Subject: Battery transfer carts for heavy loads

We move heavy loads inside steel and casting works under contract. We own the carts, drive them and pay for every repair. We need a battery transfer cart that runs on the bare floor, without rails, and expect to take about 100 a year.

Each cart carries 10 t. A crane sets the load down on a steel base frame of 3,200 x 1,800 mm, not always flat underneath. The load's centre lies at mid-length of the deck, but up to 200 mm to one side.

The cart may be 4,200 mm long and 2,400 mm wide over everything, with its deck no higher than 620 mm. It must turn round inside a 7.5 m circle. Our workshop cranes limit its own mass to 5.5 t.

The floors are dusty concrete. One wheel can stand 20 mm out of the plane of the others, and there are 5% ramps between halls. Loaded, it should make at least 13 m/min on the level.

We want 4 hours of driving on a charge, then a recharge within 12 hours from a 230 V, 16 A socket indoors, ventilated to IEC 62485-3. The rest of our fleet is 48 V, so please keep to that.

The driver walks beside the cart and must be able to stop it from either side and from a distance. A loaded bump into a wall at full speed must do no damage. A dead cart must be towed clear without anyone crawling under it.

Two fitters with a crane and ordinary tools should change a battery or a complete drive in one 8-hour shift. Our aim is 40,000 euros a cart.

---

## What 10 t on a rough floor asks

The payload weighs 98.1 kN. I allow 4.75 t for the cart, 46.6 kN, so 144.7 kN rolls. Drag at 2.5% is 3.6 kN; a 5% ramp adds 7.2 kN. For crane set-down I multiply the payload by 1.5 in the frame.

## Turning inside 7.5 m

| Layout | Circle swept | Verdict |
|---|---|---|
| Steered front axle, 40° lock, 2,665 mm wheelbase | about 10.4 m | too wide |
| Four steered drives | about 4.2 m | four drives and four steering gears; too dear |
| Two driven wheels, two casters | 6.6 m | chosen |

The chosen cart steers by the difference of its wheel speeds and turns about the middle of its drive axle. The front buffers sweep furthest: √(3.18² + 0.96²) = 3.32 m.

## Keeping every wheel on the floor

Four rigid corners would leave one wheel hanging. Separately sprung casters soft enough for the floor, say 0.5 kN/mm, would sink 51 mm under their 25.5 kN of payload and use up the ground clearance.

So both casters sit on one beam that rocks 1.04° each way on a 70 mm pin. At 1,280 mm between casters that follows 23 mm. Polyurethane springs only centre the beam and cushion its stops.

Each caster has two 300 x 100 mm wheels, which roll round each other as it swings. Trail is 160 mm, so wheel loads depend on the direction of travel:

- Drive wheel, reversing, load 200 mm off centre: 144.7 × 1,525/2,825/2 + 98.1 × 200/1,500 = 52 kN, and up to 2.7 more from the centring springs on a warped floor. The 350 x 200 mm tyre carries 56.4 kN.
- Caster, turning on the spot, so that both trail to one side: 144.7 × 1,300/2,665 × 796/1,280 = 44 kN, and up to 3.1 more from the springs on a warped floor. Its two tyres carry 48 kN if they share it evenly; a 20 mm floor error sets them 108 × 20/1,280 = 1.7 mm out of level.

## A frame built round the battery

A side drawer for the battery would cut a 335 mm high opening in a 400 mm main beam. The battery therefore lifts out upward, between the beams, under a removable deck plate.

Over the drive wheels the height adds up as 350 wheel + 15 gap + 25 pad + 150 beam + 10 deck = 550 mm. The beams deepen to 400 mm between the axles, where set-down at mid-length gives 94 × 1.3 × 1.525/2.825 = 66 kN m in the heavier-loaded beam. With the cart's own weight that is about 72 kN m, or 36 MPa, and about 45 where the vent ducts pass through the far beam. At the step over the wheel, 72 kN × 0.28 m on the two webs alone gives 134 MPa.

Nearly all the frame's beams and ribs are 20 mm thick. That is more than the deep beams need, but one thickness keeps cutting and welding cheap, and the mass limit allows it.

The beams can't pass through the casters' swing, so two shallow girders carry the front. If the cart has last reversed, so that its casters point forward, set-down puts 65 kN on the front cross plate. With a 200 mm strip of deck as flange, each girder's knee sees about 150 MPa.

An uneven base frame may rest on only three of the hatch's five ribs: 98.1 × 1.5/3 × 1,245/1,800 = 34 kN each, about 100 MPa.

## Drive torque and holding

| Per drive wheel | Needed | Available |
|---|---|---|
| Level | 3.6 × 0.175/2 = 315 N m | 1,380 rated |
| 5% ramp | 10.8 × 0.175/2 = 945 N m | 1,380 rated |
| Holding on the ramp | 7.2 × 0.175/2 = 630 N m | 16 × 110 = 1,760 brake |

A 2.2 kW motor at 1,500 rpm through 110:1 gives 15 m/min. Turning on the spot from rest is harder: the drives give 2 × 2,700/0.175 × 0.75 = 23.1 kN m of yaw, against an estimated 19.4. That is 12.9 kN a wheel: a grip of 0.35, or 0.54 on the lighter wheel with the load off centre. If dusty concrete gives less, turns must begin on the move.

A dead cart is towed by an eye between the brakes' release knobs. Up the ramp, with both brakes still on, the pull would be 10.8 + 2 × 1.76/0.175 = 31 kN, and I size the eye for that. It sits 130 mm below the deck ribs, so 400 mm of the rear cross plate's width sees about 150 MPa.

A foot-mounted gearbox would need aligning with the axle. Mine hangs on the wheel shaft, and a 350 mm torque arm takes 2,700/0.35 = 7.7 kN. The arm is on the wheel side, 70 mm from the nearer bearing's middle, which keeps shaft bending low.

Spherical roller bearings accept pads that are welded but not faced. Each is rated 228 kN static against about 36 kN. The casters' slewing rings see 47 kN and 7.5 kN m, an equivalent of about 87 kN against 173.

## Energy, gas and price

Twenty-four lead-acid cells of 2 V and 330 Ah hold 15.8 kWh, 12.7 usable at 80%. Level driving takes 3.6 kN × 0.25 m/s = 0.9 kW, about 1.3 kW from the battery. The rest covers ramps, turns and ageing. Lithium would save mass that I don't need and cost more.

Gas leaves through four ducts above the cells and twelve 42 mm holes, 166 cm² against the 122 required, even under a full deck.

## How the pieces are made

A hundred carts a year suits cutting, welding and simple patterns, not press tools.

| Pieces | Material | Process and what it asks |
|---|---|---|
| Webs, hatch ribs, girders, deck, towing eye, buffer packers | S235 | laser-cut flat; few bends |
| Bands, posts, deck ribs, rails, uprights | S235 | sawn from stock sections |
| Skirt | DC01 | louvred panels punched, plain ones laser-cut |
| Wheel cores | cast steel | sand cast with draft, then turned and ground |
| Bearing housings | ductile iron | sand cast; one pattern for four places |
| Shafts, pins, spacers | C45 | turned; shafts and pins also ground |
| Pivot bushes | phosphor bronze | turned |
| Backplate | aluminium | laser-cut; spreads controller heat |

Bought: motors, brakes, gearboxes, bearings, tyres, buffers, cells, charger, controllers, safety relay, radio and warning plates.

## Cables that let a drive come out

Power runs in 35 mm² cable through a connector, isolator, fuse and contactor. Each motor lead ends in a plug that passes the frame sleeves, so the drive leaves with its lead on. The leads to the stop buttons, alarms and aerial lie inside the edge band. No cable crosses a moving joint.

## Assembly and repair

The frame is welded upside down and painted. Drives are built on the bench and bolted up from below; the caster beam follows and its pin goes in from the front. Then come battery, cabinet, skirt and hatch.

For a battery change, eight screws free the 306 kg hatch and eight bolts and a plug the tray, which has four lifting ears. For a drive, the raised cart releases four housing bolts, the torque-arm bolt, the brake rod, the motor plug, the cable entry round its lead, and the leads of the brake and its release switch.

## Check against the brief

| Target | Verdict |
|---|---|
| 10 t, 200 mm off centre | tyres not shown: 52 of 56.4 kN and 44 of 48 on a flat, level floor rest on the cart's estimated mass; set-down's 72 kN on a drive wheel and 59 on a caster need the tyre maker's word or stronger tyres; warped floors, ramps and the frame's weld fatigue to be worked out, then load tested |
| Base frame 3,200 x 1,800 | met, deck 3,600 x 2,000 |
| Length, width, deck height | met: 3,764, 2,120 over the lifting lugs, 550 mm |
| Own mass 5.5 t | met on the 4.75 t estimate; to be weighed |
| 7.5 m circle | met, 6.6 m, if the tyres grip; turning from rest to be tested |
| 20 mm floor error | 23 mm as drawn; to be tested, since tyre sag and weld tolerance can use up the margin; the beam's noses must then be cut lower |
| 5% ramp | torque met, 945 of 1,380 N m; the crest takes 35 of 50 mm clearance, and a drive wheel 20 mm low about 18 more at the skirt and its lower rails, which must end higher; grip on dusty concrete to be tested |
| Dusty floors | missed: the motors are IP44, which lets dust in; they must be IP54 or better |
| 13 m/min | met, 15 |
| 4 h driving | met on the level, 4 × 1.3 = 5.2 of 12.7 kWh; mixed duty to be tested |
| 12 h recharge | not shown: 7.6 h (264 Ah × 1.15/40 A) leaves out the final taper, to be worked out from the charger's curve and tested; socket met, 11 of 16 A |
| 48 V; IEC 62485-3 | met; vent area met |
| Stopping | met: a button each side, and radio |
| Wall bump | to be tested: I estimate 37 to 50 mm of buffer stroke. At the rear the release rods would leave 49, so 10 mm packers behind those buffers make it 59 |
| Towing | provided for: knobs at the rear hold the brakes off, and the eye between them takes a rigid tow bar with a 20 mm pin, clear of the buffers' stroke; towing force to be tested |
| Repair in one shift | to be tested |
| 40,000 euros | not costed, and quotes are needed before release; served by two drives without steering gear, lead-acid cells, one main plate thickness and the shared casting |

A weak spot I accept:

- Three-point support dislikes loads at the caster end. There, 10 t may stand only about 160 mm off centre before the frame leans onto a stop. Your loads' centre lies at mid-length.

Two hazards that plates beside the lugs and above the knobs warn of:

- The lifting lugs need a spreader, because a shackle leaning inward meets the deck lip.
- With its brakes held off, the cart can run away on a ramp. From before a knob is turned until the brakes hold again, it must be chocked, or coupled by a rigid tow bar to a tug that holds it.

design.py (build123d, millimetres) builds the pieces and their assembly, and ends with product, the parts list, where each made piece names the folder of its shop programs. Its other words: bodies: what moves as one, the first standing still; joins: how the copies of a body hold; joints: a tree, each at 0 in the pose drawn; stops: copies that meet at the end of a range; couples: gears, screws, belts and cables; rolls: how it runs on the floor; cables: drawn only; order: each copy with the way it comes from, and how far; show: about six seconds of the product at work; along: threaded on before the wire is fixed; bends: pressed aside as the other moves; carries: the load of its use; yearly: how many are made in a year; spec: the ratings, loads, sizes and flows of such a product; drives: what moves each axis; tools: tool points with their payload. Part 1 of 5:

FILE: design.py
"""Battery transfer cart, 10 t, trackless: two driven wheels at +x, two twin-wheel casters on a sprung balance beam at -x."""
import math

from build123d import *


# ---------------------------------------------------------------- body
DECK_L, DECK_W, DECK_T, DECK_Z = 3600, 2000, 10, 550
DECK_SEAMS, DECK_JOINT = (-900, 520), 4  # the plate between the seams lifts off over the battery
HATCH_X, HATCH_L = sum(DECK_SEAMS) / 2, DECK_SEAMS[1] - DECK_SEAMS[0] - DECK_JOINT
FRONT_L, REAR_L = DECK_L / 2 + DECK_SEAMS[0] - DECK_JOINT / 2, DECK_L / 2 - DECK_SEAMS[1] - DECK_JOINT / 2
LIP, DECK_CORNER = 15, 5
END, SIDE, UNDER = DECK_L / 2 - LIP, DECK_W / 2 - LIP, DECK_Z - DECK_T
BAND_H, BAND_W, BAND_T = 140, 60, 6  # channel, back outward; signal cables lie in it
BAND_Z, TOE = UNDER - BAND_H, SIDE - BAND_W
BAND_MID = BAND_Z + BAND_H / 2
CLEARANCE = 50
POST, POST_T = 125, 8
LUG_X, LUG_Z, LUG_H, LUG_OUT, LUG_EYE = 1380, 475, 110, 75, 32
BUFFER_Y, BUFFER_Z, BUFFER_PLATE, BUFFER_T, BUFFER_BOLTS, BUFFER_D, BUFFER_L = 925, 485, 100, 8, 76, 86, 92
BUFFER_PAD = (106, 126, 10)  # inside the band, for the buffer's bolts
BUFFER_PACKER = 10  # behind the rear buffers, so that their stroke ends before the release rods
TOW_Z, TOW_ROOT, TOW_TIP, TOW_OUT, TOW_AT = 310, 260, 60, 107, 81  # the towing eye, on the rear cross plate; its tip stays behind the release rods' ends
TOW_WINDOW = (200, 80)  # in the rear skirt, for the tow bar's fork
WARNING_PLATE, WARNING_X = (140, 90, 1), LUG_X + 100
STOP_X, STOP_Z, BUTTON_HOLE = 410, 485, 22.3  # IEC 60947-5-1 hole for 22 mm controls
NOTCH_W, NOTCH_OUT = 3.2, 1.8  # its notch against turning
ALARM_X, ALARM_HOLES, ALARM_SPIGOT, ALARM_HOLE = -1200, 130, 16, 17  # one alarm stands on the far band, toward the front, and one in the middle of the rear band
AERIAL_Y, AERIAL_STUD = -400, 12  # screwed into the rear band

# ---------------------------------------------------------------- skirt
SKIN, SEAM_GAP, SEAM_X = 2, 1, 540
SKIRT_H, SKIRT_Z = BAND_Z - CLEARANCE - 2 * SEAM_GAP, (BAND_Z + CLEARANCE) / 2
RAIL, RAIL_T = 40, 6  # angle rails and flat uprights behind the skirt
SIDE_SPAN, END_SPAN = 2 * (END - POST), 2 * (SIDE - POST)
UPRIGHT_H, TAB_TOP, SKIRT_HOLE = BAND_Z - CLEARANCE - 2 * RAIL, 15, 7
SIDE_PITCH, END_PITCH, SCREW_ROWS = 550, 570, BAND_Z - CLEARANCE - RAIL
SIDE_PANEL_L, MIDDLE_PANEL_L, END_PANEL_L = SIDE_SPAN / 2 - SEAM_X - 2 * SEAM_GAP, 2 * (SEAM_X - SEAM_GAP), END_SPAN - 2 * SEAM_GAP
SIDE_PANEL_X = (SIDE_SPAN / 2 + SEAM_X) / 2
LOUVRE_L, LOUVRE_W, LOUVRE_H, LOUVRE_PITCH, LOUVRE_COUNT, LOUVRE_Z = 180, 22, 8, 40, 4, 260
SIDE_LOUVRES, END_LOUVRES = 295, 410  # from the middle of the panel
PLATE_L, PLATE_H, PLATE_Z = 330, 245, 270
CONTROL_Z, CONTROL_X = 250, (-90, -30, 30, 90)
PLATE_STUDS = [(x, CONTROL_Z + z) for x in (-140, 0, 140) for z in (-60, 60)]
WINDOW = (230, 70)  # behind the control plate
PLATE_GASKET, PLATE_GASKET_W, PLATE_SPACER = (310, 150, 3), 30, (8, 14, 2)  # round the window and the studs, whose spacers let it be squeezed by a third
PLATE_GAP = PLATE_SPACER[2]
DOOR_RIB, DOOR_RIB_Y = (940, 20, 3), 116  # angles behind the control skirt, just inside the cabinet's gasket
ISOLATOR_X, INLET_X, ISOLATOR_Z, ISOLATOR_HOLE = 205, 270, 215, 25
CLEAR = {3: 3.4, 4: 4.5, 5: 5.5, 6: 6.6, 8: 9, 10: 11, 12: 13.5, 20: 22}  # ISO 273 clearance holes

# ---------------------------------------------------------------- frame under the deck
WEB_T, PAD_T = 20, 25
BEAM_Z, BEAM_IN, BEAM_OUT, BEAM_FLANGE = 140, 640, 780, 180
BEAM_Y, BEAM_GAP = (BEAM_IN + BEAM_OUT) / 2, BEAM_OUT - BEAM_IN - 2 * WEB_T
WEB_Y = (BEAM_IN + WEB_T / 2, BEAM_OUT - WEB_T / 2)
AXLE_X, CASTER_X, BAY = 1300, -1365, 335  # the drive axle; the swivels; half the length of the casters' bay
BOX_GAP = 80  # inside the cross box behind the casters
BEAM_FRONT, BEAM_REAR = CASTER_X + BAY + 2 * WEB_T + BOX_GAP, 1700
BEAM_LID_L = 1700  # closes each main beam under the lift-off plate
CROSS_PLATES = (CASTER_X - BAY - WEB_T, CASTER_X + BAY, BEAM_FRONT - WEB_T, BEAM_REAR)
BOX_X, BOX_FLANGE, END_FLANGE, CROSS_FLANGE, FLANGE_LAND = BEAM_FRONT - WEB_T - BOX_GAP / 2, 130, 60, 80, 5
CROSS_HALF = BEAM_Y + BEAM_FLANGE / 2
GIRDER_Y, GIRDER_Z, GIRDER_ROOT_Z = BEAM_OUT, 410, 300  # a girder carries each main beam on across the casters' bay, just outside the balance beam's end
GIRDER_KNEE, GIRDER_KNEE_R = 100, 200  # it deepens from so far behind the swivel, clear of the fork and its wheels
BOX_RIBS = (-GIRDER_Y, -95, 95, GIRDER_Y)
PAD_X, PAD_W, PAD_Z = 1020, 380, 365
PAD_TOP = PAD_Z + PAD_T
KEEL_Z, KEEL_Y = 280, (220, 300)  # the drive cross beam hangs down between the motors
BEAM_SLOPE, BEAM_BEND = 40, 40
BEAM_KINK = PAD_X - (PAD_TOP - BEAM_Z) / math.tan(math.radians(BEAM_SLOPE))
RIB_H, RIB_T, RIB_PITCH, RIB_FRONT = 100, 20, 315, SEAM_X + WEB_T / 2
RIB_Y = (-RIB_PITCH, 0, RIB_PITCH)
DIAPHRAGM_X, DIAPHRAGM_H = (-SEAM_X, 0, SEAM_X), UNDER - WEB_T - BEAM_Z
BRACKET_X = (-640, *DIAPHRAGM_X[1:], 2 * AXLE_X - LUG_X, LUG_X)  # the first leaves room for a hand at the stop button's contacts
DUCT_NOTCH, SNIPE, FIT_UP = 40, 8, 0.5
SPINE_W, SPINE_H, SPINE_T, SPINE_R, VENT = 200, 120, 10, 20, 6
SLEEVE_D, SLEEVE_T, SLEEVE_L, SLEEVE_X, SLEEVE_Z = 114, 4, 160, (-615, 615), 277  # wide enough for the cables' plugs
BOSS_D, BOSS_H = 30, 22
CONDUIT_D, CONDUIT_T, CONDUIT_L, CONDUIT_Z, SADDLE_Y, SADDLE_HOLES = 76, 3, 600, 312, 200, 108  # the right motor's plug passes its bushes
CONDUIT_X = RIB_FRONT + CONDUIT_D / 2
HATCH_RIB_L, HATCH_RIB_H, HATCH_RIBS, HATCH_RIB_PITCH = 2 * BEAM_IN - 10, 90, 5, 330
GAS_NOTCH, GAS_NOTCHES, GAS_PITCH = (80, 25), 4, 320  # in each rib's upper edge, so that no pocket forms under the plate
# Four ducts above the cells lead the charging gas out through the far beam and the far band, whatever lies on the deck; air comes in from below, round the tray.
# Their outlets are open by 166 cm2; IEC 62485-3 asks 122 for this sealed battery, whose charge ends at 1 A per 100 Ah.
GAS_DUCT, GAS_DUCT_T, GAS_DUCT_Z, GAS_DUCT_L = (150, 50, 6), 3, 487, SIDE - BAND_T - BEAM_IN + FLANGE_LAND  # width, height, corner radius
GAS_DUCT_X = [-755 + k * HATCH_RIB_PITCH for k in range(HATCH_RIBS - 1)]  # one between each two ribs
GAS_OUTLET, GAS_OUTLET_PITCH = 42, 50  # three holes in the band at each duct
HATCH_LEDGE = (1380, 30, WEB_T)  # on the inner webs; the ribs' ends lie on it
HATCH_SCREW_PITCH, HATCH_SINK, HATCH_EYES = 440, 22.4, (990, 1120)  # ISO 10642 M10 heads, flush; M12 holes for lifting eyes
HATCH_SCREW_X = [(k - 1.5) * HATCH_SCREW_PITCH for k in range(4)]

# ---------------------------------------------------------------- wheels and drives
WHEEL_D, WHEEL_W, CORE_D, TYRE_BAND, GAUGE = 350, 200, 280, 8, 1500
TREAD_EDGE, TREAD_CROWN = 5, 4  # crowned, so that a loaded wheel scrubs little as it swings round
AXLE_Z, HUB = WHEEL_D / 2, WHEEL_W / 2
RIM_OVER, CORE_WEB, CORE_DRAFT, CORE_FILLET = 0.25, 40, 3, 10  # the tyre's band is pressed on
DRIVE_CORE = ((CORE_D + RIM_OVER) / 2, HUB, 76, 116)  # radius, half width, and the radii of its cast pockets
SEAT_D, JOURNAL_D, COLLAR_D, ABUT_D, NECK_D, STUB_D = 80, 70, 90, 82, 65, 60
BEARING_D, BEARING_W, BEARING_AT, NUT_W, FLOAT = 125, 31, HUB + 30, 12, 2  # spherical roller bearing 22214, locknut KM14
NUT_AT = BEARING_AT + BEARING_W
SHAFT_END, NECK_END = NUT_AT + NUT_W + 3, 220
WHEEL_KEY, STUB_KEY, MOTOR_KEY, BRAKE_KEY = (22, 14, 180, 9), (18, 11, 220, 7), (8, 7, 50, 4), (6, 6, 18, 3.5)  # DIN 6885 A: width, height, length, depth in the shaft
HUB_KEYWAY = SEAT_D / 2 + 5.4
HOUSING_W, HOUSING_R, HOUSING_SHOULDER, SEAL_BORE, SEAL_SET = 64, 95, 22, 110, 3
HOUSING_AT, HOUSING_H = BEARING_AT - HOUSING_SHOULDER, PAD_Z - AXLE_Z
FOOT_L, FOOT_T, FOOT_BOLTS, SPOT_D, DOWEL_D, DOWEL_L = 310, 30, 250, 42, 12, 40
HOUSING_WINDOW, HOUSING_WINDOW_Y, CAST_DRAFT, CAST_FILLET = (110, 44), 128, 1.5, 10
COVER_D, COVER_T, COVER_NOSE, COVER_H, COVER_PCD, COVER_BOLTS, COVER_TAP, COVER_SEAT, COVER_SUNK = 180, 12, 120, 18, 152, 4, 22, 192, 3
NECK_SEAL = (NECK_D, 80, 8)
HOUSING_SEAL = (COLLAR_D, SEAL_BORE, 12)  # its lip faces the wheel, so that it keeps dirt out and lets spent grease pass; it goes onto its land over a fitting cone
HOUSING_SPAN, PAD_Y = 2 * HOUSING_AT + HOUSING_W - FLOAT, (GAUGE - FLOAT) / 2  # both housings stand clear of the main webs
RATIO, MOTOR_RPM = 110, 1500
HOLLOW_L, CASE_W, CASE_SPIGOT, CASE_PCD, CASE_BOLTS, INPUT_UP, INPUT_OUT = 240, 230, 120, 165, 8, 26, 320
REDUCER_Y, STUB_END = GAUGE / 2 - NECK_END - HOLLOW_L / 2, NECK_END + HOLLOW_L + 0.5  # the end washer seats on the stub, and leaves the hollow shaft a little end play
FLANGE_D, FLANGE_PCD, FLANGE_SPIGOT, FLANGE_T, MOTOR_SHAFT = 250, 215, 180, 15, 28  # IEC 60072 B5 flange FF215
MOTOR_X, MOTOR_Z, MOTOR_L, MOTOR_D, TERMINAL_UP, TERMINAL_AT = AXLE_X - INPUT_OUT, AXLE_Z + INPUT_UP, 300, 176, 115, 190
BRAKE_D, BRAKE_L, BRAKE_PCD, BRAKE_BORE = 128, 48.4, 112, 20
LEVER_R, LEVER_AT, LEVER_ANGLE, LEVER_T = 160, 33, 30, 8  # each brake's hand release points inward and up
TRIP_R, TRIP_AT, TRIP_CAM, TRIP_LIFT, ROLLER_D = 80, 16, (4, 7), 3, 11  # a 30 degree cam on the lever lifts the switch's roller within the lever's free play, before the brake lets go
TRIP_BODY, TRIP_NOSE = (16, 45, 30), 25
RELEASE_Y, RELEASE_Z = REDUCER_Y - LEVER_R * math.cos(math.radians(LEVER_ANGLE)), MOTOR_Z + LEVER_R * math.sin(math.radians(LEVER_ANGLE))
GUIDE_D, GUIDE_T, GUIDE_L, GUIDE_END, GUIDE_HOLE = 16, 3, 100, END + 5, 22  # leads the release rod out through the rear skirt
ROD_L, KNOB_GAP, KNOB_H = 1165, 3, 25
ARM_L, ARM_ANGLE, ARM_R, EYE_R, BUSH_D, BUSH_L, EYE_BOLT = 350, 15, 105, 50, 60, 60, 20
ARM_Y = REDUCER_Y + CASE_W / 2 + WEB_T / 2  # on the wheel's side of the reducer, where its reaction bends the stub least
SHIM, BUSH_FIT = 1, 0.09  # the nominal thickness of shims, which are chosen at assembly; the interference of pressed bushes
LUG_GAP = BUSH_L + 2 * SHIM
EYE_X, EYE_Z = AXLE_X + ARM_L * math.cos(math.radians(ARM_ANGLE)), AXLE_Z + ARM_L * math.sin(math.radians(ARM_ANGLE))
END_WASHER, END_BOLT, END_TAP, END_DRILL = (80, 20), 20, 42, 52  # on the ends of the drive shafts and the caster pins; the bolts are tightened to 200 N m

# ---------------------------------------------------------------- casters and balance beam
CASTER_Y, TRAIL, FORK_IN = 640, 160, 115
TWIN_D, TWIN_W, TWIN_CORE_D, TWIN_GAP = 300, 100, 240, 8  # two wheels a caster, which roll round each other as it swings
TWIN_Z, TWIN_AT = TWIN_D / 2, (TWIN_W + TWIN_GAP) / 2
CASTER_CORE = ((TWIN_CORE_D + RIM_OVER) / 2, TWIN_W / 2, 72, 102)
CROWN_Z, CROWN_D, CROWN_T, CROWN_SEAT, CROWN_RELIEF_D, CROWN_RELIEF, CROWN_ISLAND, CROWN_TAP = 310, 350, 40, 37, 244, 34, 140, 20
FIXTURE_PCD, FIXTURE_HOLE = 100, 9  # holes by which wide pieces are screwed to the mill's table
CHEEK_TOP, CHEEK_R, CHEEK_FIXTURE = 200, 70, [(-55, 55), (-130, 110)]
RING_BORE, RING_D, RING_H, RING_PITCH, RING_IN, RING_OUT, RING_BOLTS, RING_SINK = 160, 295, 35, 227.5, 184, 270, 12, 10.8  # crossed roller ring
RING_Z = CROWN_Z + CROWN_SEAT
CASTER_PIN, BALL_D, BALL_W, BALL_SUNK, BALL_SHOULDER, SPACER_D = 60, 110, 22, 2, 98, 72  # ball bearing 6212
SPACER_L, HUB_SPACER_L = TWIN_GAP + 2 * BALL_SUNK, TWIN_W - 2 * (BALL_SUNK + BALL_W)
WELD_PLAY = 0.2  # in a pin's two bores, which are finished loose and welded on a mandrel
KEEPER_L, KEEPER_T, KEEPER_EDGE, KEEPER_HOLES, KEEPER_Y, PIN_HOLES = 90, 8, 15, 60, 45, 36  # bolted to the pivot pin's end and to its boss
GREASE_D = 9
PIVOT_Z, PIVOT_PIN, PIVOT_BUSH, PIVOT_BUSH_L, THRUST_D, THRUST_T = 280, 70, 85, 70, 110, 5
TUBE_D, TUBE_BORE, TUBE_L, TUBE_NIPPLE = 130, 80, 620, -200
PIVOT_BOSS, PIVOT_COLLAR, PIVOT_PROUD, END_PLAY = 136, 146, 4, 0.3
PIVOT_SHIM, CASTER_SHIM, EYE_SHIM = (PIVOT_PIN, 90, 2 * SHIM), (CASTER_PIN, 75, SHIM), (EYE_BOLT, 36, SHIM)  # they take up what welding leaves
ROCKER_IN, ROCKER_END, ROCKER_TOP, ROCKER_LOW, ROCKER_BELLY, ROCKER_NECK = 106, 720, 510, 190, 300, 430
ROCKER_DIP, ROCKER_DIP_Y, ROCKER_NOSE, ROCKER_NOSE_Y, ROCKER_RIB = 395, (150, 330), 487, (460, 530), 280
SWIVEL_PAD_FROM, SWIVEL_PAD_TO, SWIVEL_PAD_T, SWIVEL_BOSS, SWIVEL_BOSS_H, SWIVEL_PILOT, SWIVEL_RELIEF = ROCKER_RIB + WEB_T / 2, 760, 37, 208, 5, 8, 334
SWIVEL_Z = RING_Z + RING_H + SWIVEL_BOSS_H
SWIVEL_TOP = SWIVEL_Z + SWIVEL_PAD_T
ROCK_STOP = (2 * BAY, 200, 40)  # a bar over each swivel, from cross plate to cross plate: the spring bears on it, and the beam's nose meets it last
STOP_UNDER, NOSE_UP = UNDER - ROCK_STOP[2], ROCKER_NOSE - PIVOT_Z
SPRING_D, SPRING_PRELOAD, SPRING_STUD = 125, 4, (16, 30)  # soft, so that the beam follows the floor; the preload is twice what welding scatters
SPRING_H = STOP_UNDER - SWIVEL_TOP + SPRING_PRELOAD  # its free height
ROCK = round(math.degrees(math.asin((STOP_UNDER - PIVOT_Z) / math.hypot(ROCKER_END, NOSE_UP)) - math.atan2(NOSE_UP, ROCKER_END)), 2)

# ---------------------------------------------------------------- battery and electrics
CELL, CELL_PITCH, CELL_ROWS, CELL_COLUMNS, POST_H = (140, 212, 335), (142, 214), 6, 4, 18
LINK_L, LINK_T = CELL_PITCH[0], 3
POLE = (CELL_PITCH[1] - LINK_L) / 2
VALVE_AT = (45, 78)  # a cell's plus pole is the one beside its valve, at +y
CAP_WALL, CAP_GRIP, CAP_HOOD, BOOT_HOOD = 2.5, 14.4, (32, 25, 9), (56, 19, 13)  # the pocket that grips a bolt's head; the room under the hood over a link's end, and over a lug
TRAY_Z, TRAY_T, TRAY_IN, TRAY_OUT, TRAY_L, TRAY_END_H, TRAY_END_Y = 70, 5, 431, 515, 920, 300, 429
EAR_UP, EAR_L, EAR_R, EAR_HOLE, EAR_PLATE = 365, 200, 40, 32, 15  # lifting ears, welded into the tray's corners: its walls and ends take the slings' inward pull
EAR_X, EAR_Y = TRAY_IN - EAR_R, TRAY_END_Y + TRAY_T + EAR_PLATE / 2
FOAM, FOAM_GAP = (850, 20, 6), 4  # under the hold-down bars; it takes up the cells' tolerance
CELL_TOP, TRAY_H = TRAY_Z + CELL[2], CELL[2] + FOAM_GAP
TRAY_TOP, SKID, SKID_Y = TRAY_Z + TRAY_H, (850, 60, 15), 143
CONNECTOR, CONNECTOR_AT, CONNECTOR_LAP, CONNECTOR_POLES = (56, 133, 25), (-470, 266), 27, 26  # as mated; y and z on the front of the tray beam
CONNECTOR_HOLES = [(s * 22, 35) for s in (-1, 1)]
POWER_D, CLIP_R, CLIP_REACH, CLIP_LEGS, CLIP_Z, CLIP_X = 11, 7.8, 16, 1.6, 330, (180, 0, -180)  # the battery's leads, and the plus lead's clips on the tray's end
LEDGE, TRAY_BOLT_X, TRAY_BOLT_Y = (50, 800, WEB_T), 500, (-330, -110, 110, 330)
LEDGE_X = SEAM_X - WEB_T / 2 - LEDGE[0] / 2
HOLD_BAR, HOLD_X = (950, 30, 15), 460
CELL_X = [(k - (CELL_ROWS - 1) / 2) * CELL_PITCH[0] for k in range(CELL_ROWS)]
CELL_Y = [(k - (CELL_COLUMNS - 1) / 2) * CELL_PITCH[1] for k in range(CELL_COLUMNS)]
CABINET_SHIM = (10, BOSS_D, 3 * SHIM)  # 0.5 to 5.5 on each boss, chosen by a straight-edge across the skirt's rails: it sets the cabinet's rim within 0.5
CABINET, CABINET_Y = (980, 260, 168), -BEAM_OUT - BOSS_H - CABINET_SHIM[2]  # below: x along the cart, y up, z outward from its back
CABINET_STUD, CABINET_STUD_IN = 50, 20
DOOR = SIDE - SKIN + CABINET_Y  # the back of the control skirt, which is the cabinet's lid
GASKET_W, GASKET_GRIP, GASKET_BACK, GASKET_BULB, GASKET_SPREAD = 8, 9, 2, 12, 14  # the skirt squeezes its hollow bulb from 12 to 8
DRAIN_AT, DRAIN_D, DRAIN_L = (-350, 100), 12, 10  # x and z in the cabinet's floor
BACKPLATE, CABINET_BOLTS = (950, 236, 10), [(x, y) for x in (-452, 452) for y in (-45, 95)]
DEVICE_Z = SKIN + BACKPLATE[2]
ENTRY, ENTRY_AT, ENTRY_WINDOW, ENTRY_PITCH = (147, 78, 17), (SLEEVE_Z - SKIRT_Z, 91), (112, 56), 21  # split cable entry; the motors' plugs pass its window
ENTRY_HOLES = [(u, v) for u in (-65, 65) for v in (-26, 26)]
POWER_Z, SIGNAL_Z, LAYER, STUD_D, STUD_TOP = ENTRY_AT[1] - 11, ENTRY_AT[1] + 11, 6, 10, 88  # layers of the wiring
MOTOR_CABLE_D, WIRE_D, MOTOR_WAY = 20, 5, 30
CONVERTER_AT, BOARD_AT, BREAKER_AT, SAFETY_AT, RECEIVER_AT = (-390, -20), (-240, 60), (-300, -60), (-225, -60), (405, -20)
SWITCH_AT, FUSE_AT, CONTACTOR_AT, RESISTOR_AT = (ISOLATOR_X, ISOLATOR_Z - SKIRT_Z), (272, -37), (335, -2), (320, -83)
CHARGER_FUSE_AT, CONTROL_FUSE_AT = (160, 104), (272, 104)
MOTOR_PLUG, MOTOR_SOCKET, SOCKET_KEY, PLUG_TAP = (40, 44, 40), (32, 36, 16), 6, 12  # a cut corner keys the plug, and a screw through its middle locks it
CONTROLLER_AT = [(65, -MOTOR_WAY), (-75, MOTOR_WAY)]  # left motor, right motor
EARTH_AT = [(-615, 175), (330, ISOLATOR_Z)]  # x and z of the studs on the main beam and behind the control skirt
EARTH_BAR_AT, EARTH_BAR_BODY, CABINET_EARTH = (-160, -90), (50, 14, 16), (-60, 70)  # the earth bar, bare on the backplate; x and z of the stud in the cabinet's floor
MAINS_D, MAINS_Z, MAINS_CLIP_X = 8, SIGNAL_Z + 1.5 * LAYER, (220, 30, -160)  # the lead from the inlet to the breaker is clipped to that floor
EAR_T = 6  # feet of the bought units
CONTROLLER_HOLES = [(x, y) for x in (-56, 56) for y in (-76, 76)]
FUSE_HOLES, CONTACTOR_HOLES, SWITCH_HOLES = [(0, -62), (0, 62)], [(0, -36), (0, 36)], [(0, -82), (0, 82)]
CONVERTER_HOLES, RECEIVER_HOLES, SAFETY_HOLES = [(0, -86), (0, 86)], [(0, -86), (0, 86)], [(0, -46), (0, 46)]
SMALL_FUSE_HOLES, BREAKER_HOLES, RESISTOR_HOLES, EARTH_BAR_HOLES = [(-32, 0), (32, 0)], [(0, -44), (0, 44)], [(0, -28), (0, 28)], [(-32, 0), (32, 0)]
DEVICES = [*((at, CONTROLLER_HOLES) for at in CONTROLLER_AT), (FUSE_AT, FUSE_HOLES), (CONTACTOR_AT, CONTACTOR_HOLES), (CONVERTER_AT, CONVERTER_HOLES), (RECEIVER_AT, RECEIVER_HOLES),
           (CHARGER_FUSE_AT, SMALL_FUSE_HOLES), (CONTROL_FUSE_AT, SMALL_FUSE_HOLES), (BREAKER_AT, BREAKER_HOLES), (SWITCH_AT, SWITCH_HOLES), (SAFETY_AT, SAFETY_HOLES), (RESISTOR_AT, RESISTOR_HOLES),
           (EARTH_BAR_AT, EARTH_BAR_HOLES)]
DEVICE_SCREWS = [(x + u, y + v) for (x, y), holes in DEVICES for u, v in holes]
BOARD, BOARD_HOLE, STANDOFF = (180, 100, 1.6), 3.2, 10
BOARD_HOLES = [(x, y) for x in (-84, 0, 84) for y in (-44, 44)]
BOARD_POSTS = [(BOARD_AT[0] + x, BOARD_AT[1] + y) for x, y in BOARD_HOLES]
PLUG_X, PLUG_Y = (-68, -50, -32, -14, 14, 32, 50, 68), 40
PLUGS = {name: (x, PLUG_Y) for name, x in zip(("stop key", "safety supply", "", "safety contact", "side alarm", "rear alarm", "right brake", "left brake"), PLUG_X) if name}
PLUGS |= {name: (x, -PLUG_Y) for name, x in zip(("", "charger interlock", "receiver supply", "supply", "", "right release", "left release"), PLUG_X) if name}
CHARGER, CHARGER_AT = (250, 160, 135), (-770, 250)
CHARGER_HOLES = [(x, y) for x in (-90, 90) for y in (-94, 94)]

LOW = (Align.CENTER, Align.CENTER, Align.MIN)
HIGH = (Align.CENTER, Align.CENTER, Align.MAX)
X, Y, Z = Vector(1, 0, 0), Vector(0, 1, 0), Vector(0, 0, 1)
BOTH = (-1, 1)


# ================================================================ shared sketches
def mirrored(half):
    """A whole outline from its half at positive x."""
    return [*half, *[(-x, y) for x, y in reversed(half) if x]]


def circle(pcd, count, start=0):
    return [(pcd / 2 * math.cos(math.radians(start + 360 * k / count)), pcd / 2 * math.sin(math.radians(start + 360 * k / count))) for k in range(count)]


def corners_at(sketch, points):
    return [v for v in sketch.vertices() if any(math.dist((v.X, v.Y), p) < 0.01 for p in points)]


def half_section(profile):
    """The sketch of a round piece, from (radius, z) points."""
    with BuildSketch(Plane.XZ) as section:
        Polygon(*profile, align=None)
    return section.sketch


def folded_section(path, t, r):
    """Bent sheet seen on edge: path is one face, and the metal lies to its right."""
    ways = [(Vector(b) - Vector(a)).normalized() for a, b in zip(path, path[1:])]
    rights = [Vector(w.Y, -w.X) for w in ways]
    shifts = [rights[0], *[(a + b) / (1 + a.dot(b)) for a, b in zip(rights, rights[1:])], rights[-1]]
    back = [tuple(Vector(p) + s * t)[:2] for p, s in zip(path, shifts)]
    lefts = [a.cross(b).Z > 0 for a, b in zip(ways, ways[1:])]
    with BuildSketch() as section:
        Polygon(*back, *reversed(path), align=None)
        fillet(corners_at(section, [p if left else q for p, q, left in zip(path[1:], back[1:], lefts)]), r)
        fillet(corners_at(section, [q if left else p for p, q, left in zip(path[1:], back[1:], lefts)]), r + t)
    return section.sketch


def flat_bar(length, width, t):
    with BuildPart() as bar:
        Box(length, width, t, align=LOW)
    return bar.part


def tube(d, wall, length):
    with BuildPart() as pipe:
        Cylinder(d / 2, length)
        Hole(d / 2 - wall)
    return pipe.part


def turned(profile):
    with BuildPart() as piece:
        revolve(half_section(profile), Axis.Z)
    return piece.part


# The end of a cross member that reaches into the band; its notch is the cable duct.
TONGUE = [(TOE, BAND_Z + BAND_T + FIT_UP), (SIDE - BAND_T - DUCT_NOTCH, BAND_Z + BAND_T + FIT_UP), (SIDE - BAND_T - DUCT_NOTCH, BAND_Z + BAND_T + DUCT_NOTCH),
          (SIDE - BAND_T, BAND_Z + BAND_T + DUCT_NOTCH), (SIDE - BAND_T, UNDER - BAND_T - SNIPE), (SIDE - BAND_T - SNIPE, UNDER - BAND_T - FIT_UP), (TOE, UNDER - BAND_T - FIT_UP)]


# ================================================================ deck, band and posts
def end_deck_plate(length, end):
    with BuildPart() as plate:
        Box(length, DECK_W, DECK_T, align=LOW)
        fillet(plate.edges().filter_by(Axis.Z).group_by(Axis.X)[end], DECK_CORNER)
    return plate.part


def make_front_deck_plate():
    return end_deck_plate(FRONT_L, 0)


HATCH_SCREWS = [(x, s * BEAM_Y) for s in BOTH for x in HATCH_SCREW_X]
HATCH_EYE_HOLES = [(u * HATCH_EYES[0] / 2, v * HATCH_EYES[1] / 2) for u in BOTH for v in BOTH]


def make_middle_deck_plate():
    with BuildPart() as plate:
        Box(HATCH_L, DECK_W, DECK_T, align=LOW)
        with Locations(*[(x, y, DECK_T) for x, y in HATCH_SCREWS]):
            CounterSinkHole(CLEAR[10] / 2, HATCH_SINK / 2, counter_sink_angle=90)
        with Locations(*HATCH_EYE_HOLES):
            Hole(6)
    return plate.part


def make_hatch_rib():
    with BuildPart() as rib:
        with BuildSketch():
            Rectangle(HATCH_RIB_L, HATCH_RIB_H, align=(Align.CENTER, Align.MAX))
            with GridLocations(GAS_PITCH, 0, GAS_NOTCHES, 1):
                RectangleRounded(GAS_NOTCH[0], 2 * GAS_NOTCH[1], GAS_NOTCH[1] - 5, mode=Mode.SUBTRACT)
        extrude(amount=RIB_T)
    return rib.part


def make_rear_deck_plate():
    return end_deck_plate(REAR_L, -1)


STOP_HOLE = [(-STOP_X, BAND_MID - STOP_Z)]  # on a band: x along it, y down, z inward from its back
BUFFER_PAD_HOLES = [(u * BUFFER_BOLTS / 2, BAND_MID - BUFFER_Z + v * BUFFER_BOLTS / 2) for u in BOTH for v in BOTH]
BUFFER_HOLES = [(s * BUFFER_Y + x, y) for s in BOTH for x, y in BUFFER_PAD_HOLES]
ALARM_SCREWS = [(s * ALARM_HOLES / 2, 0) for s in BOTH]
GAS_OUTLETS = [(k * GAS_OUTLET_PITCH - x, BAND_MID - GAS_DUCT_Z) for x in GAS_DUCT_X for k in (1, 0, -1)]


def band(half, holes, d):
    with BuildPart() as channel:
        with BuildSketch(Plane.YZ):
            Rectangle(BAND_H, BAND_W, align=(Align.CENTER, Align.MIN))
            with Locations((0, BAND_T)):
                Rectangle(BAND_H - 2 * BAND_T, BAND_W, align=(Align.CENTER, Align.MIN), mode=Mode.SUBTRACT)
        extrude(amount=half, both=True)
        with BuildSketch(Plane.XZ):  # mitres
            Polygon(*mirrored([(half, 0), (half - BAND_W, BAND_W)]), align=None)
        extrude(amount=BAND_H, both=True, mode=Mode.INTERSECT)
        with Locations(*holes):
            Cylinder(d / 2, BAND_T, align=LOW, mode=Mode.SUBTRACT)
    return channel.part


def alarm_band(plain, x):
    with BuildPart() as channel:
        add(plain)
        with Locations((x, 0)):
            Cylinder(ALARM_HOLE / 2, BAND_T, align=LOW, mode=Mode.SUBTRACT)
            with Locations(*ALARM_SCREWS):
                Cylinder(3, BAND_T, align=LOW, mode=Mode.SUBTRACT)
    return channel.part


def make_side_band():
    return band(END, STOP_HOLE, BUTTON_HOLE)


def make_far_band():
    with BuildPart() as channel:
        add(alarm_band(make_side_band(), -ALARM_X))
        with Locations(*GAS_OUTLETS):
            Cylinder(GAS_OUTLET / 2, BAND_T, align=LOW, mode=Mode.SUBTRACT)
    return channel.part


def make_end_band():
    return band(SIDE, BUFFER_HOLES, CLEAR[8])


def make_rear_band():
    with BuildPart() as channel:
        add(alarm_band(make_end_band(), 0))
        with Locations((AERIAL_Y, 0)):
            Cylinder(AERIAL_STUD / 2, BAND_T, align=LOW, mode=Mode.SUBTRACT)
    return channel.part


def make_buffer_pad():
    with BuildPart() as pad:
        Box(*BUFFER_PAD, align=LOW)
        with Locations(*BUFFER_PAD_HOLES):
            Hole(4)
    return pad.part


def make_corner_post():
    with BuildPart() as post:
        with BuildSketch():
            Polygon((0, 0), (POST, 0), (POST, POST_T), (POST_T, POST_T), (POST_T, POST), (0, POST), align=None)
        extrude(amount=BAND_Z - CLEARANCE)
    return post.part


def make_buffer_packer():
    with BuildPart() as packer:
        Box(BUFFER_PLATE, BUFFER_PLATE, BUFFER_PACKER, align=LOW)
        with GridLocations(BUFFER_BOLTS, BUFFER_BOLTS, 2, 2):
            Hole(CLEAR[8] / 2)
    return packer.part


def make_towing_eye():
    with BuildPart() as eye:  # lies flat; x points outward from the rear cross plate
        with BuildSketch() as outline:
            Polygon((0, -TOW_ROOT / 2), (TOW_OUT, -TOW_TIP / 2), (TOW_OUT, TOW_TIP / 2), (0, TOW_ROOT / 2), align=None)
            fillet(outline.vertices().group_by(Axis.X)[-1], 25)
            with Locations((TOW_AT, 0)):
                Circle(CLEAR[20] / 2, mode=Mode.SUBTRACT)
        extrude(amount=WEB_T)
    return eye.part


def make_lifting_lug():
    with BuildPart() as lug:
        with BuildSketch() as outline:
            Polygon((0, -LUG_H / 2), (LUG_OUT, -LUG_EYE), (LUG_OUT, LUG_EYE), (0, LUG_H / 2), align=None)
            fillet(outline.vertices().group_by(Axis.X)[-1], 36)
            with Locations((LUG_OUT / 2, 0)):
                Circle(LUG_EYE / 2, mode=Mode.SUBTRACT)
        extrude(amount=WEB_T)
    return lug.part


# ================================================================ beams
def make_main_web():
    with BuildPart() as web:
        with BuildSketch() as outline:
            Polygon((BEAM_FRONT, BEAM_Z), (BEAM_KINK, BEAM_Z), (PAD_X, PAD_TOP), (BEAM_REAR, PAD_TOP), (BEAM_REAR, UNDER), (BEAM_FRONT, UNDER), align=None)
            fillet(corners_at(outline, [(BEAM_KINK, BEAM_Z)]), BEAM_BEND)
            with Locations(*[(x, SLEEVE_Z) for x in SLEEVE_X]):
                Circle(SLEEVE_D / 2 + FIT_UP, mode=Mode.SUBTRACT)
        extrude(amount=WEB_T)
    return web.part


def make_far_web():
    with BuildPart() as web:
        add(make_main_web())
        with BuildSketch():
            with Locations(*[(x, GAS_DUCT_Z + FIT_UP) for x in GAS_DUCT_X]):
                RectangleRounded(GAS_DUCT[0] + 2 * FIT_UP, GAS_DUCT[1] + 2 * FIT_UP, GAS_DUCT[2])
        extrude(amount=WEB_T, mode=Mode.SUBTRACT)
    return web.part


def make_vent_duct():
    with BuildPart() as duct:
        with BuildSketch():
            RectangleRounded(*GAS_DUCT)
            RectangleRounded(GAS_DUCT[0] - 2 * GAS_DUCT_T, GAS_DUCT[1] - 2 * GAS_DUCT_T, GAS_DUCT[2] - GAS_DUCT_T, mode=Mode.SUBTRACT)
        extrude(amount=GAS_DUCT_L)
    return duct.part


FLANGE_RUN = PAD_X - BEAM_KINK - WEB_T * math.sin(math.radians(BEAM_SLOPE))
MAIN_FLANGE = [(BEAM_FRONT + FLANGE_LAND - BEAM_KINK, 0), (0, 0), (FLANGE_RUN, FLANGE_RUN * math.tan(math.radians(BEAM_SLOPE)))]


def make_main_flange():
    with BuildPart() as flange:
        with BuildSketch(Plane.XZ):
            add(folded_section(MAIN_FLANGE, WEB_T, BEAM_BEND))
        extrude(amount=BEAM_FLANGE / 2, both=True)
    return flange.part


def diaphragm(width, height):
    with BuildPart() as plate:
        with BuildSketch() as outline:
            Rectangle(width, height)
            chamfer(outline.vertices(), 2 * SNIPE)  # clear of the seams
        extrude(amount=WEB_T)
    return plate.part


def make_main_diaphragm():
    return diaphragm(BEAM_GAP, DIAPHRAGM_H)


BEAM_LID_X = BEAM_FRONT + BEAM_LID_L / 2
BEAM_LID_HOLES = [(HATCH_X + x - BEAM_LID_X, 0) for x in HATCH_SCREW_X]


def make_beam_lid():
    with BuildPart() as lid:  # flush between the webs; its edges are ground to a vee first, and drawn square
        Box(BEAM_LID_L, BEAM_GAP, WEB_T, align=LOW)
        with Locations(*BEAM_LID_HOLES):
            Hole(5)
    return lid.part


def make_hatch_ledge():
    return flat_bar(*HATCH_LEDGE)


def make_box_diaphragm():
    return diaphragm(BOX_GAP, UNDER - BEAM_Z)


def make_cable_sleeve():
    return tube(SLEEVE_D, SLEEVE_T, SLEEVE_L)


def make_release_guide():
    return tube(GUIDE_D, GUIDE_T, GUIDE_L)


RELEASE_HOLES = [(s * RELEASE_Y, RELEASE_Z) for s in BOTH]


def make_cross_plate():
    with BuildPart() as plate:
        with BuildSketch():
            Polygon(*mirrored([(CROSS_HALF, BEAM_Z), (TOE, PAD_TOP), *TONGUE, (TOE, UNDER)]), align=None)
            with Locations((0, PIVOT_Z)):
                Circle(PIVOT_BOSS / 2 + FIT_UP, mode=Mode.SUBTRACT)
        extrude(amount=WEB_T)
        with Locations(*RELEASE_HOLES):
            Hole(GUIDE_D / 2 + FIT_UP)
    return plate.part


def make_box_flange():
    return flat_bar(2 * CROSS_HALF, BOX_FLANGE, WEB_T)


def make_end_flange():
    return flat_bar(2 * CROSS_HALF, END_FLANGE, WEB_T)


def make_cross_flange():
    return flat_bar(2 * BEAM_Y - BEAM_FLANGE, CROSS_FLANGE, WEB_T)


SADDLE_SCREWS = [(s * SADDLE_Y, CONDUIT_Z + u * SADDLE_HOLES / 2) for s in BOTH for u in BOTH]
SOCKET_SCREWS = [(CONNECTOR_AT[0] - y, CONNECTOR_AT[1] + z) for z, y in CONNECTOR_HOLES]


def cross_beam(top, screws):
    with BuildPart() as beam:
        with BuildSketch():
            Polygon(*mirrored([(BEAM_IN, BEAM_Z), (BEAM_IN, top)]), align=None)
        extrude(amount=WEB_T)
        with Locations(*screws):
            Hole(3)
    return beam.part


def make_tray_beam():
    return cross_beam(TRAY_TOP, SOCKET_SCREWS)  # low, so that the gas and the battery's leads pass over it


def make_cross_beam():
    return cross_beam(UNDER, SADDLE_SCREWS)


def make_drive_cross_beam():
    with BuildPart() as beam:
        with BuildSketch():
            Polygon(*mirrored([(KEEL_Y[0], KEEL_Z), (KEEL_Y[1], PAD_TOP), (BEAM_IN, PAD_TOP), (BEAM_IN, UNDER)]), align=None)
            with Locations(*[(y, UNDER) for y in RIB_Y]):
                Rectangle(RIB_T + 2 * FIT_UP, 2 * RIB_H, mode=Mode.SUBTRACT)
        extrude(amount=WEB_T)
    return beam.part


def make_deck_rib():
    return flat_bar(BEAM_REAR - RIB_FRONT, RIB_H, RIB_T)


def make_spine():
    with BuildPart() as spine:
        with BuildSketch(Plane.YZ):
            RectangleRounded(SPINE_W, SPINE_H, SPINE_R)
            RectangleRounded(SPINE_W - 2 * SPINE_T, SPINE_H - 2 * SPINE_T, SPINE_R - SPINE_T, mode=Mode.SUBTRACT)
        extrude(amount=BAY, both=True)
        Cylinder(VENT / 2, SPINE_H, align=HIGH, mode=Mode.SUBTRACT)
    return spine.part


def make_bay_girder():
    with BuildPart() as girder:
        with BuildSketch() as outline:
            Polygon((-BAY, GIRDER_Z), (GIRDER_KNEE, GIRDER_Z), (BAY, GIRDER_ROOT_Z), (BAY, UNDER), (-BAY, UNDER), align=None)
            fillet(corners_at(outline, [(GIRDER_KNEE, GIRDER_Z)]), GIRDER_KNEE_R)
            chamfer(outline.vertices().group_by(Axis.Y)[-1], 2 * SNIPE)  # clear of the seams
        extrude(amount=WEB_T)
    return girder.part


def make_band_bracket():
    with BuildPart() as bracket:
        with BuildSketch():
            Polygon((BEAM_OUT, PAD_TOP), (TOE, PAD_TOP), *TONGUE, (TOE, UNDER), (BEAM_OUT, UNDER), align=None)
        extrude(amount=WEB_T)
    return bracket.part


def make_lug_stiffener():
    with BuildPart() as stiffener:
        with BuildSketch():
            Polygon(*TONGUE, align=None)
        extrude(amount=WEB_T)
    return stiffener.part


PAD_BOLTS = [(u * FOOT_BOLTS / 2, v * HOUSING_SPAN / 2) for u in BOTH for v in BOTH]
PAD_DOWELS, DOWEL_HOLE = [(0, s * HOUSING_SPAN / 2) for s in BOTH], DOWEL_D + 0.05  # one dowel a housing sets the axle square and takes the traction; the bearings align themselves


def make_drive_pad():
    with BuildPart() as pad:  # held flat on a jig while it is welded, and not faced afterwards
        with Locations((PAD_X - AXLE_X, 0)):
            Box(BEAM_REAR - PAD_X, PAD_W, PAD_T, align=(Align.MIN, Align.CENTER, Align.MIN))
        with Locations(*PAD_BOLTS):
            Hole(10)
        with Locations(*PAD_DOWELS):
            Hole(DOWEL_HOLE / 2)
    return pad.part


def make_torque_lug():
    with BuildPart() as lug:
        with BuildSketch():
            Circle(EYE_R)
            Rectangle(BEAM_REAR - EYE_X, 2 * EYE_R, align=(Align.MIN, Align.CENTER))
        extrude(amount=WEB_T)
        Hole(CLEAR[EYE_BOLT] / 2)
    return lug.part


def make_rock_stop():
    return flat_bar(*ROCK_STOP)


LEDGE_HOLES = [(y, LEDGE_X - TRAY_BOLT_X) for y in TRAY_BOLT_Y]


def make_tray_ledge():
    with BuildPart() as ledge:
        Box(LEDGE[1], LEDGE[0], LEDGE[2], align=LOW)
        with Locations(*LEDGE_HOLES):
            Hole(6)
    return ledge.part


def make_mounting_boss():
    return turned([(5, 0), (BOSS_D / 2, 0), (BOSS_D / 2, BOSS_H - 1), (BOSS_D / 2 - 1, BOSS_H), (5, BOSS_H)])


def make_conduit():
    return tube(CONDUIT_D, CONDUIT_T, CONDUIT_L)


# ================================================================ skirt
SIDE_RAIL_HOLES = [(k - 2.5) * SIDE_PITCH for k in range(6)]
END_RAIL_HOLES = [k * END_PITCH for k in (-1, 0, 1)]


def rail(length, holes):
    with BuildPart() as angle:
        with BuildSketch(Plane.YZ):
            Polygon((0, 0), (RAIL, 0), (RAIL, RAIL_T), (RAIL_T, RAIL_T), (RAIL_T, RAIL), (0, RAIL), align=None)
        extrude(amount=length / 2, both=True)
        with Locations(Plane.XZ), Locations(*[(x, RAIL / 2) for x in holes]):
            Hole(3)
    return angle.part


def make_side_rail():
    return rail(SIDE_SPAN, SIDE_RAIL_HOLES)


def make_end_rail():
    return rail(END_SPAN, END_RAIL_HOLES)


def upright(screws):
    with BuildPart() as bar:
        Box(screws * RAIL, UPRIGHT_H, RAIL_T, align=HIGH)
        with GridLocations(RAIL, 0, screws, 1):
            Hole(3)
    return bar.part


def make_upright():
    return upright(1)


def make_seam_upright():
    return upright(2)


def make_skirt_tab():
    with BuildPart() as tab:  # ends below the pivot pin, which is drawn out over it
        Box(2 * RAIL, UPRIGHT_H, RAIL_T, align=HIGH)
        Hole(3)
        split(bisect_by=Plane.XZ.offset(-TAB_TOP))
    return tab.part


def panel_screws(length, columns):
    return [(x, s * SCREW_ROWS / 2) for x in columns for s in BOTH] + [(s * (length / 2 + SEAM_GAP - RAIL / 2), 0) for s in BOTH]


def louvres(offset):
    return [(s * offset, LOUVRE_Z - SKIRT_Z + (k - (LOUVRE_COUNT - 1) / 2) * LOUVRE_PITCH) for s in BOTH for k in range(LOUVRE_COUNT)]


SIDE_SCREWS = panel_screws(SIDE_PANEL_L, (-SIDE_PITCH / 2, SIDE_PITCH / 2))
MIDDLE_SCREWS = panel_screws(MIDDLE_PANEL_L, (-SIDE_PITCH / 2, SIDE_PITCH / 2))
END_SCREWS = panel_screws(END_PANEL_L, END_RAIL_HOLES) + [(0, 0)]


def louvre_hood():
    with BuildPart() as hood:
        with BuildSketch(Plane.YZ):
            Polygon((-LOUVRE_W / 2, 0), (LOUVRE_W / 2, 0), (-LOUVRE_W / 2, LOUVRE_H), align=None)
        extrude(amount=LOUVRE_L / 2, both=True)
        with BuildSketch(Plane.XZ):
            Polygon(*mirrored([(LOUVRE_L / 2, 0), (LOUVRE_L / 2 - LOUVRE_H, LOUVRE_H)]), align=None)
        extrude(amount=LOUVRE_W, both=True, mode=Mode.INTERSECT)
    return hood.part


def louvred_panel(length, screws, offset):
    hood = louvre_hood()
    with BuildPart() as panel:
        Box(length, SKIRT_H, SKIN, align=LOW)
        with Locations(*screws):
            Hole(SKIRT_HOLE / 2)
        with Locations(*[(x, y, SKIN) for x, y in louvres(offset)]):
            add(hood)
        with Locations(*louvres(offset)):
            add(hood, mode=Mode.SUBTRACT)
    return panel.part


def make_side_skirt():
    return louvred_panel(SIDE_PANEL_L, SIDE_SCREWS, SIDE_LOUVRES)


def make_end_skirt():
    return louvred_panel(END_PANEL_L, END_SCREWS, END_LOUVRES)


GUIDE_HOLES = [(y, z - SKIRT_Z) for y, z in RELEASE_HOLES]


def make_rear_skirt():
    with BuildPart() as panel:
        add(make_end_skirt())
        with Locations(*GUIDE_HOLES):
            Hole(GUIDE_HOLE / 2)
        with BuildSketch():
            with Locations((0, TOW_Z - SKIRT_Z)):
                RectangleRounded(*TOW_WINDOW, 10)
        extrude(amount=SKIN, mode=Mode.SUBTRACT)
    return panel.part


def make_middle_skirt():
    with BuildPart() as panel:  # far side
        Box(MIDDLE_PANEL_L, SKIRT_H, SKIN, align=LOW)
        with Locations(*MIDDLE_SCREWS):
            Hole(SKIRT_HOLE / 2)
    return panel.part


def notched_hole(d):
    with BuildSketch() as hole:
        Circle(d / 2)
        Rectangle(NOTCH_W, d / 2 + NOTCH_OUT, align=(Align.CENTER, Align.MIN))
    return hole.sketch


def make_control_skirt():
    with BuildPart() as panel:
        add(make_middle_skirt())
        with BuildSketch():
            with Locations((0, CONTROL_Z - SKIRT_Z)):
                RectangleRounded(*WINDOW, 10)
            with Locations(*[(x, z - SKIRT_Z) for x, z in PLATE_STUDS]):
                Circle(SKIRT_HOLE / 2)
            with Locations(*[(x, ISOLATOR_Z - SKIRT_Z) for x in (ISOLATOR_X, INLET_X)]):
                add(notched_hole(ISOLATOR_HOLE + 0.4))
        extrude(amount=SKIN, mode=Mode.SUBTRACT)
    return panel.part


def make_door_rib():
    length, leg, t = DOOR_RIB
    with BuildPart() as angle:  # spot welded
        with BuildSketch(Plane.YZ):
            Polygon((0, 0), (leg, 0), (leg, t), (t, t), (t, leg), (0, leg), align=None)
        extrude(amount=length / 2, both=True)
    return angle.part


def make_plate_gasket():
    length, height, t = PLATE_GASKET
    with BuildPart() as gasket:  # self-adhesive closed-cell EPDM, at its free thickness
        with BuildSketch():
            RectangleRounded(length, height, 10)
            RectangleRounded(length - 2 * PLATE_GASKET_W, height - 2 * PLATE_GASKET_W, 10, mode=Mode.SUBTRACT)
            with Locations(*[(x, z - CONTROL_Z) for x, z in PLATE_STUDS]):
                Circle(PLATE_SPACER[1] / 2 + 0.5, mode=Mode.SUBTRACT)
        extrude(amount=t)
    return gasket.part


def make_control_plate():
    with BuildPart() as plate:
        with BuildSketch():
            RectangleRounded(PLATE_L, PLATE_H, 3)
            with Locations(*[(x, CONTROL_Z - PLATE_Z) for x in CONTROL_X]):
                add(notched_hole(BUTTON_HOLE), mode=Mode.SUBTRACT)
        extrude(amount=SKIN)
    return plate.part

# ================================================================ drive; z runs outward from the wheel's middle
def wheel_casting(core, stock=0):
    """A wheel centre with its two cast pockets; stock on the faces and the rim."""
    r, half, hub_r, rim_r = core
    lean = math.tan(math.radians(CORE_DRAFT)) * (half - CORE_WEB / 2)
    grow = stock / (half - CORE_WEB / 2) * lean
    with BuildPart() as wheel:
        with BuildSketch(Plane.XZ) as section:
            Rectangle(r + stock, 2 * (half + stock), align=(Align.MIN, Align.CENTER))
            for s in BOTH:
                pocket = [(hub_r + lean, s * CORE_WEB / 2), (rim_r - lean, s * CORE_WEB / 2), (rim_r + grow, s * (half + stock)), (hub_r - grow, s * (half + stock))]
                Polygon(*pocket[::s], align=None, mode=Mode.SUBTRACT)
            fillet([v for v in section.vertices() if abs(abs(v.Y) - CORE_WEB / 2) < 0.01], CORE_FILLET)
        revolve(axis=Axis.Z)
    return wheel.part


DRIVE_BORE = [(SEAT_D / 2 + 1.5, HUB), (SEAT_D / 2, HUB - 1.5), (SEAT_D / 2, 0)]
BALL_SEAT = BALL_D / 2 - 0.015
CASTER_BORE = [(BALL_D / 2 + 1, TWIN_W / 2), (BALL_SEAT, TWIN_W / 2 - BALL_SUNK), (BALL_SEAT, HUB_SPACER_L / 2), (BALL_SHOULDER / 2, HUB_SPACER_L / 2), (BALL_SHOULDER / 2, 0)]
RIM_CHAMFER = 2


def wheel_core(size, bore):
    with BuildPart() as core:
        add(wheel_casting(size))
        chamfer(core.edges().filter_by(GeomType.CIRCLE).group_by(SortBy.RADIUS)[-1], RIM_CHAMFER)
        revolve(half_section([(0, size[1]), *bore[:-1], *[(r, -z) for r, z in bore[-2::-1]], (0, -size[1])]), Axis.Z, mode=Mode.SUBTRACT)
    return core.part


def make_drive_wheel_core():
    with BuildPart() as core:
        add(wheel_core(DRIVE_CORE, DRIVE_BORE))
        Box(HUB_KEYWAY, WHEEL_KEY[0], WHEEL_W, align=(Align.MIN, Align.CENTER, Align.CENTER), mode=Mode.SUBTRACT)
    return core.part


def make_caster_wheel_core():
    return wheel_core(CASTER_CORE, CASTER_BORE)


J = JOURNAL_D / 2
THREAD_RELIEF = (NUT_AT - 2, NUT_AT + 2, J - 1.5)  # M70 x 2 for the locknuts
JOURNAL = [(J + 0.01, THREAD_RELIEF[0] - 2), (J - 0.5, THREAD_RELIEF[0]), (THREAD_RELIEF[2], THREAD_RELIEF[0]), (THREAD_RELIEF[2], THREAD_RELIEF[1]), (J, THREAD_RELIEF[1]), (J, SHAFT_END - 1.5), (J - 1.5, SHAFT_END)]
SEAL_LAND = [(COLLAR_D / 2, HUB), (COLLAR_D / 2, BEARING_AT - 6), (COLLAR_D / 2 - 1.2, BEARING_AT - 3), (ABUT_D / 2, BEARING_AT - 3), (ABUT_D / 2, BEARING_AT)]
SHAFT_OUTBOARD = [(COLLAR_D / 2, -HUB), (SEAT_D / 2 + 0.015, -HUB), (SEAT_D / 2 + 0.015, HUB - 5), (SEAT_D / 2 - 1, HUB - 2), (J + 0.01, HUB - 2), *JOURNAL]
SHAFT_INBOARD = [(r, -z) for r, z in [*SEAL_LAND[1:], (J + 0.01, BEARING_AT), *JOURNAL, (NECK_D / 2, SHAFT_END), (NECK_D / 2, NECK_END - 3), (NECK_D / 2 - 0.8, NECK_END),
                                      (STUB_D / 2 - 0.01, NECK_END), (STUB_D / 2 - 0.01, STUB_END - 1.5), (STUB_D / 2 - 1.5, STUB_END)]]
STUB_KEY_AT = -(NECK_END + STUB_END) / 2
END_HOLE = [(0, 0), (END_BOLT / 2, 0), (END_BOLT / 2, END_TAP), (8.75, END_TAP), (8.75, END_DRILL), (0, END_DRILL)]  # tapped, with the drill's run-out


def keyway(key, d, at):
    """The outline of a key on the floor of its seat, on the +x side of a shaft."""
    with BuildSketch(Plane((d / 2 - key[3], 0, at), x_dir=Z, z_dir=X)) as slot:
        SlotOverall(key[2], key[0])
    return slot.sketch


def make_drive_shaft():
    with BuildPart() as shaft:
        revolve(half_section([(0, -STUB_END), *SHAFT_INBOARD[::-1], *SHAFT_OUTBOARD, (0, SHAFT_END)]), Axis.Z)
        extrude(keyway(WHEEL_KEY, SEAT_D, 0), WHEEL_KEY[1], mode=Mode.SUBTRACT)
        extrude(keyway(STUB_KEY, STUB_D, STUB_KEY_AT), STUB_KEY[1], mode=Mode.SUBTRACT)
        revolve(half_section([(r, z - STUB_END) for r, z in END_HOLE]), Axis.Z, mode=Mode.SUBTRACT)
    return shaft.part


WHEEL_SPACER = [(J + 0.04, HUB + 1), (J + 1, HUB), *SEAL_LAND, (J + 1, BEARING_AT), (J + 0.04, BEARING_AT - 1)]


def make_wheel_spacer():
    return turned(WHEEL_SPACER)


def housing_casting(stock=0):
    """The housing as cast: z is the shaft, and the foot is up at +y; stock on its sole."""
    sole, ledge = HOUSING_H + 2 + stock, HOUSING_H - FOOT_T - 3
    with BuildPart() as housing:
        with BuildSketch() as outline:
            Circle(HOUSING_R)
            Polygon(*mirrored([(HOUSING_R, 0), (HOUSING_R, ledge), (FOOT_L / 2, ledge), (FOOT_L / 2, sole)]), align=None)
            fillet(corners_at(outline, [(s * HOUSING_R, ledge) for s in BOTH]), CAST_FILLET - 2)
            fillet(corners_at(outline, [(s * FOOT_L / 2, ledge) for s in BOTH]), CAST_FILLET - 4)
        extrude(amount=HOUSING_W + COVER_SUNK, taper=CAST_DRAFT)
        with BuildSketch():
            with Locations((0, HOUSING_WINDOW_Y)):
                RectangleRounded(*HOUSING_WINDOW, 1.5 * CAST_FILLET)
        extrude(amount=HOUSING_W + COVER_SUNK, taper=-CAST_DRAFT, mode=Mode.SUBTRACT)
    return housing.part


COVER_HOLES, NIPPLE_SPOT, NIPPLE_AT = circle(COVER_PCD, COVER_BOLTS, 45), (20, HOUSING_R - 3), HOUSING_SHOULDER + BEARING_W / 2
HOUSING_FIXTURE = [(s * 76, y) for s in BOTH for y in (100, 145)]


def make_bearing_housing():
    with BuildPart() as housing:
        add(housing_casting())
        split(bisect_by=Plane.XZ.offset(-HOUSING_H))
        revolve(half_section([(0, 0), (SEAL_BORE / 2, 0), (SEAL_BORE / 2, HOUSING_SHOULDER), (BEARING_D / 2, HOUSING_SHOULDER), (BEARING_D / 2, HOUSING_W - 1), (BEARING_D / 2 + 1, HOUSING_W), (0, HOUSING_W)]), Axis.Z, mode=Mode.SUBTRACT)
        with Locations((0, 0, HOUSING_W)):
            Cylinder(COVER_SEAT / 2, COVER_SUNK, align=LOW, mode=Mode.SUBTRACT)
        with Locations(*[(x, y, HOUSING_W) for x, y in COVER_HOLES]):
            Hole(5, COVER_TAP)
            Hole(4.25, COVER_TAP + 6)
        with Locations(*HOUSING_FIXTURE):
            Hole(FIXTURE_HOLE / 2)
        with Locations(Plane.XZ.offset(FOOT_T - HOUSING_H)), Locations(*[(s * FOOT_BOLTS / 2, HOUSING_W / 2) for s in BOTH]):
            Hole(CLEAR[20] / 2)
            Cylinder(SPOT_D / 2, FOOT_T, align=LOW, mode=Mode.SUBTRACT)
        with Locations(Plane.XZ.offset(-HOUSING_H)), Locations((0, HOUSING_W / 2)):
            Cylinder(DOWEL_D / 2, DOWEL_L / 2 + 2, align=LOW, mode=Mode.SUBTRACT)
        with Locations(Plane.XZ.offset(NIPPLE_SPOT[1])), Locations((0, NIPPLE_AT)):  # grease goes to the groove of the bearing's outer ring
            Cylinder(NIPPLE_SPOT[0] / 2, 10, align=LOW, mode=Mode.SUBTRACT)
            Cylinder(5, 10, align=HIGH, mode=Mode.SUBTRACT)
            Cylinder(GREASE_D / 2, HOUSING_R / 2, align=HIGH, mode=Mode.SUBTRACT)
    return housing.part


def cover_outside(spigot):
    r = BEARING_D / 2 - 0.03
    return [(r - 1, -spigot), (r, 1 - spigot), (r, 0), (COVER_D / 2, 0), (COVER_D / 2, COVER_T - 1), (COVER_D / 2 - 1, COVER_T), (COVER_NOSE / 2, COVER_T), (COVER_NOSE / 2, COVER_H - 1), (COVER_NOSE / 2 - 1, COVER_H)]


FIXED_SPIGOT = HOUSING_W - HOUSING_SHOULDER - BEARING_W - 0.3  # locates the inner bearing
FREE_SPIGOT = HOUSING_W - HOUSING_SHOULDER - BEARING_W - 2 * FLOAT  # lets the outer one float
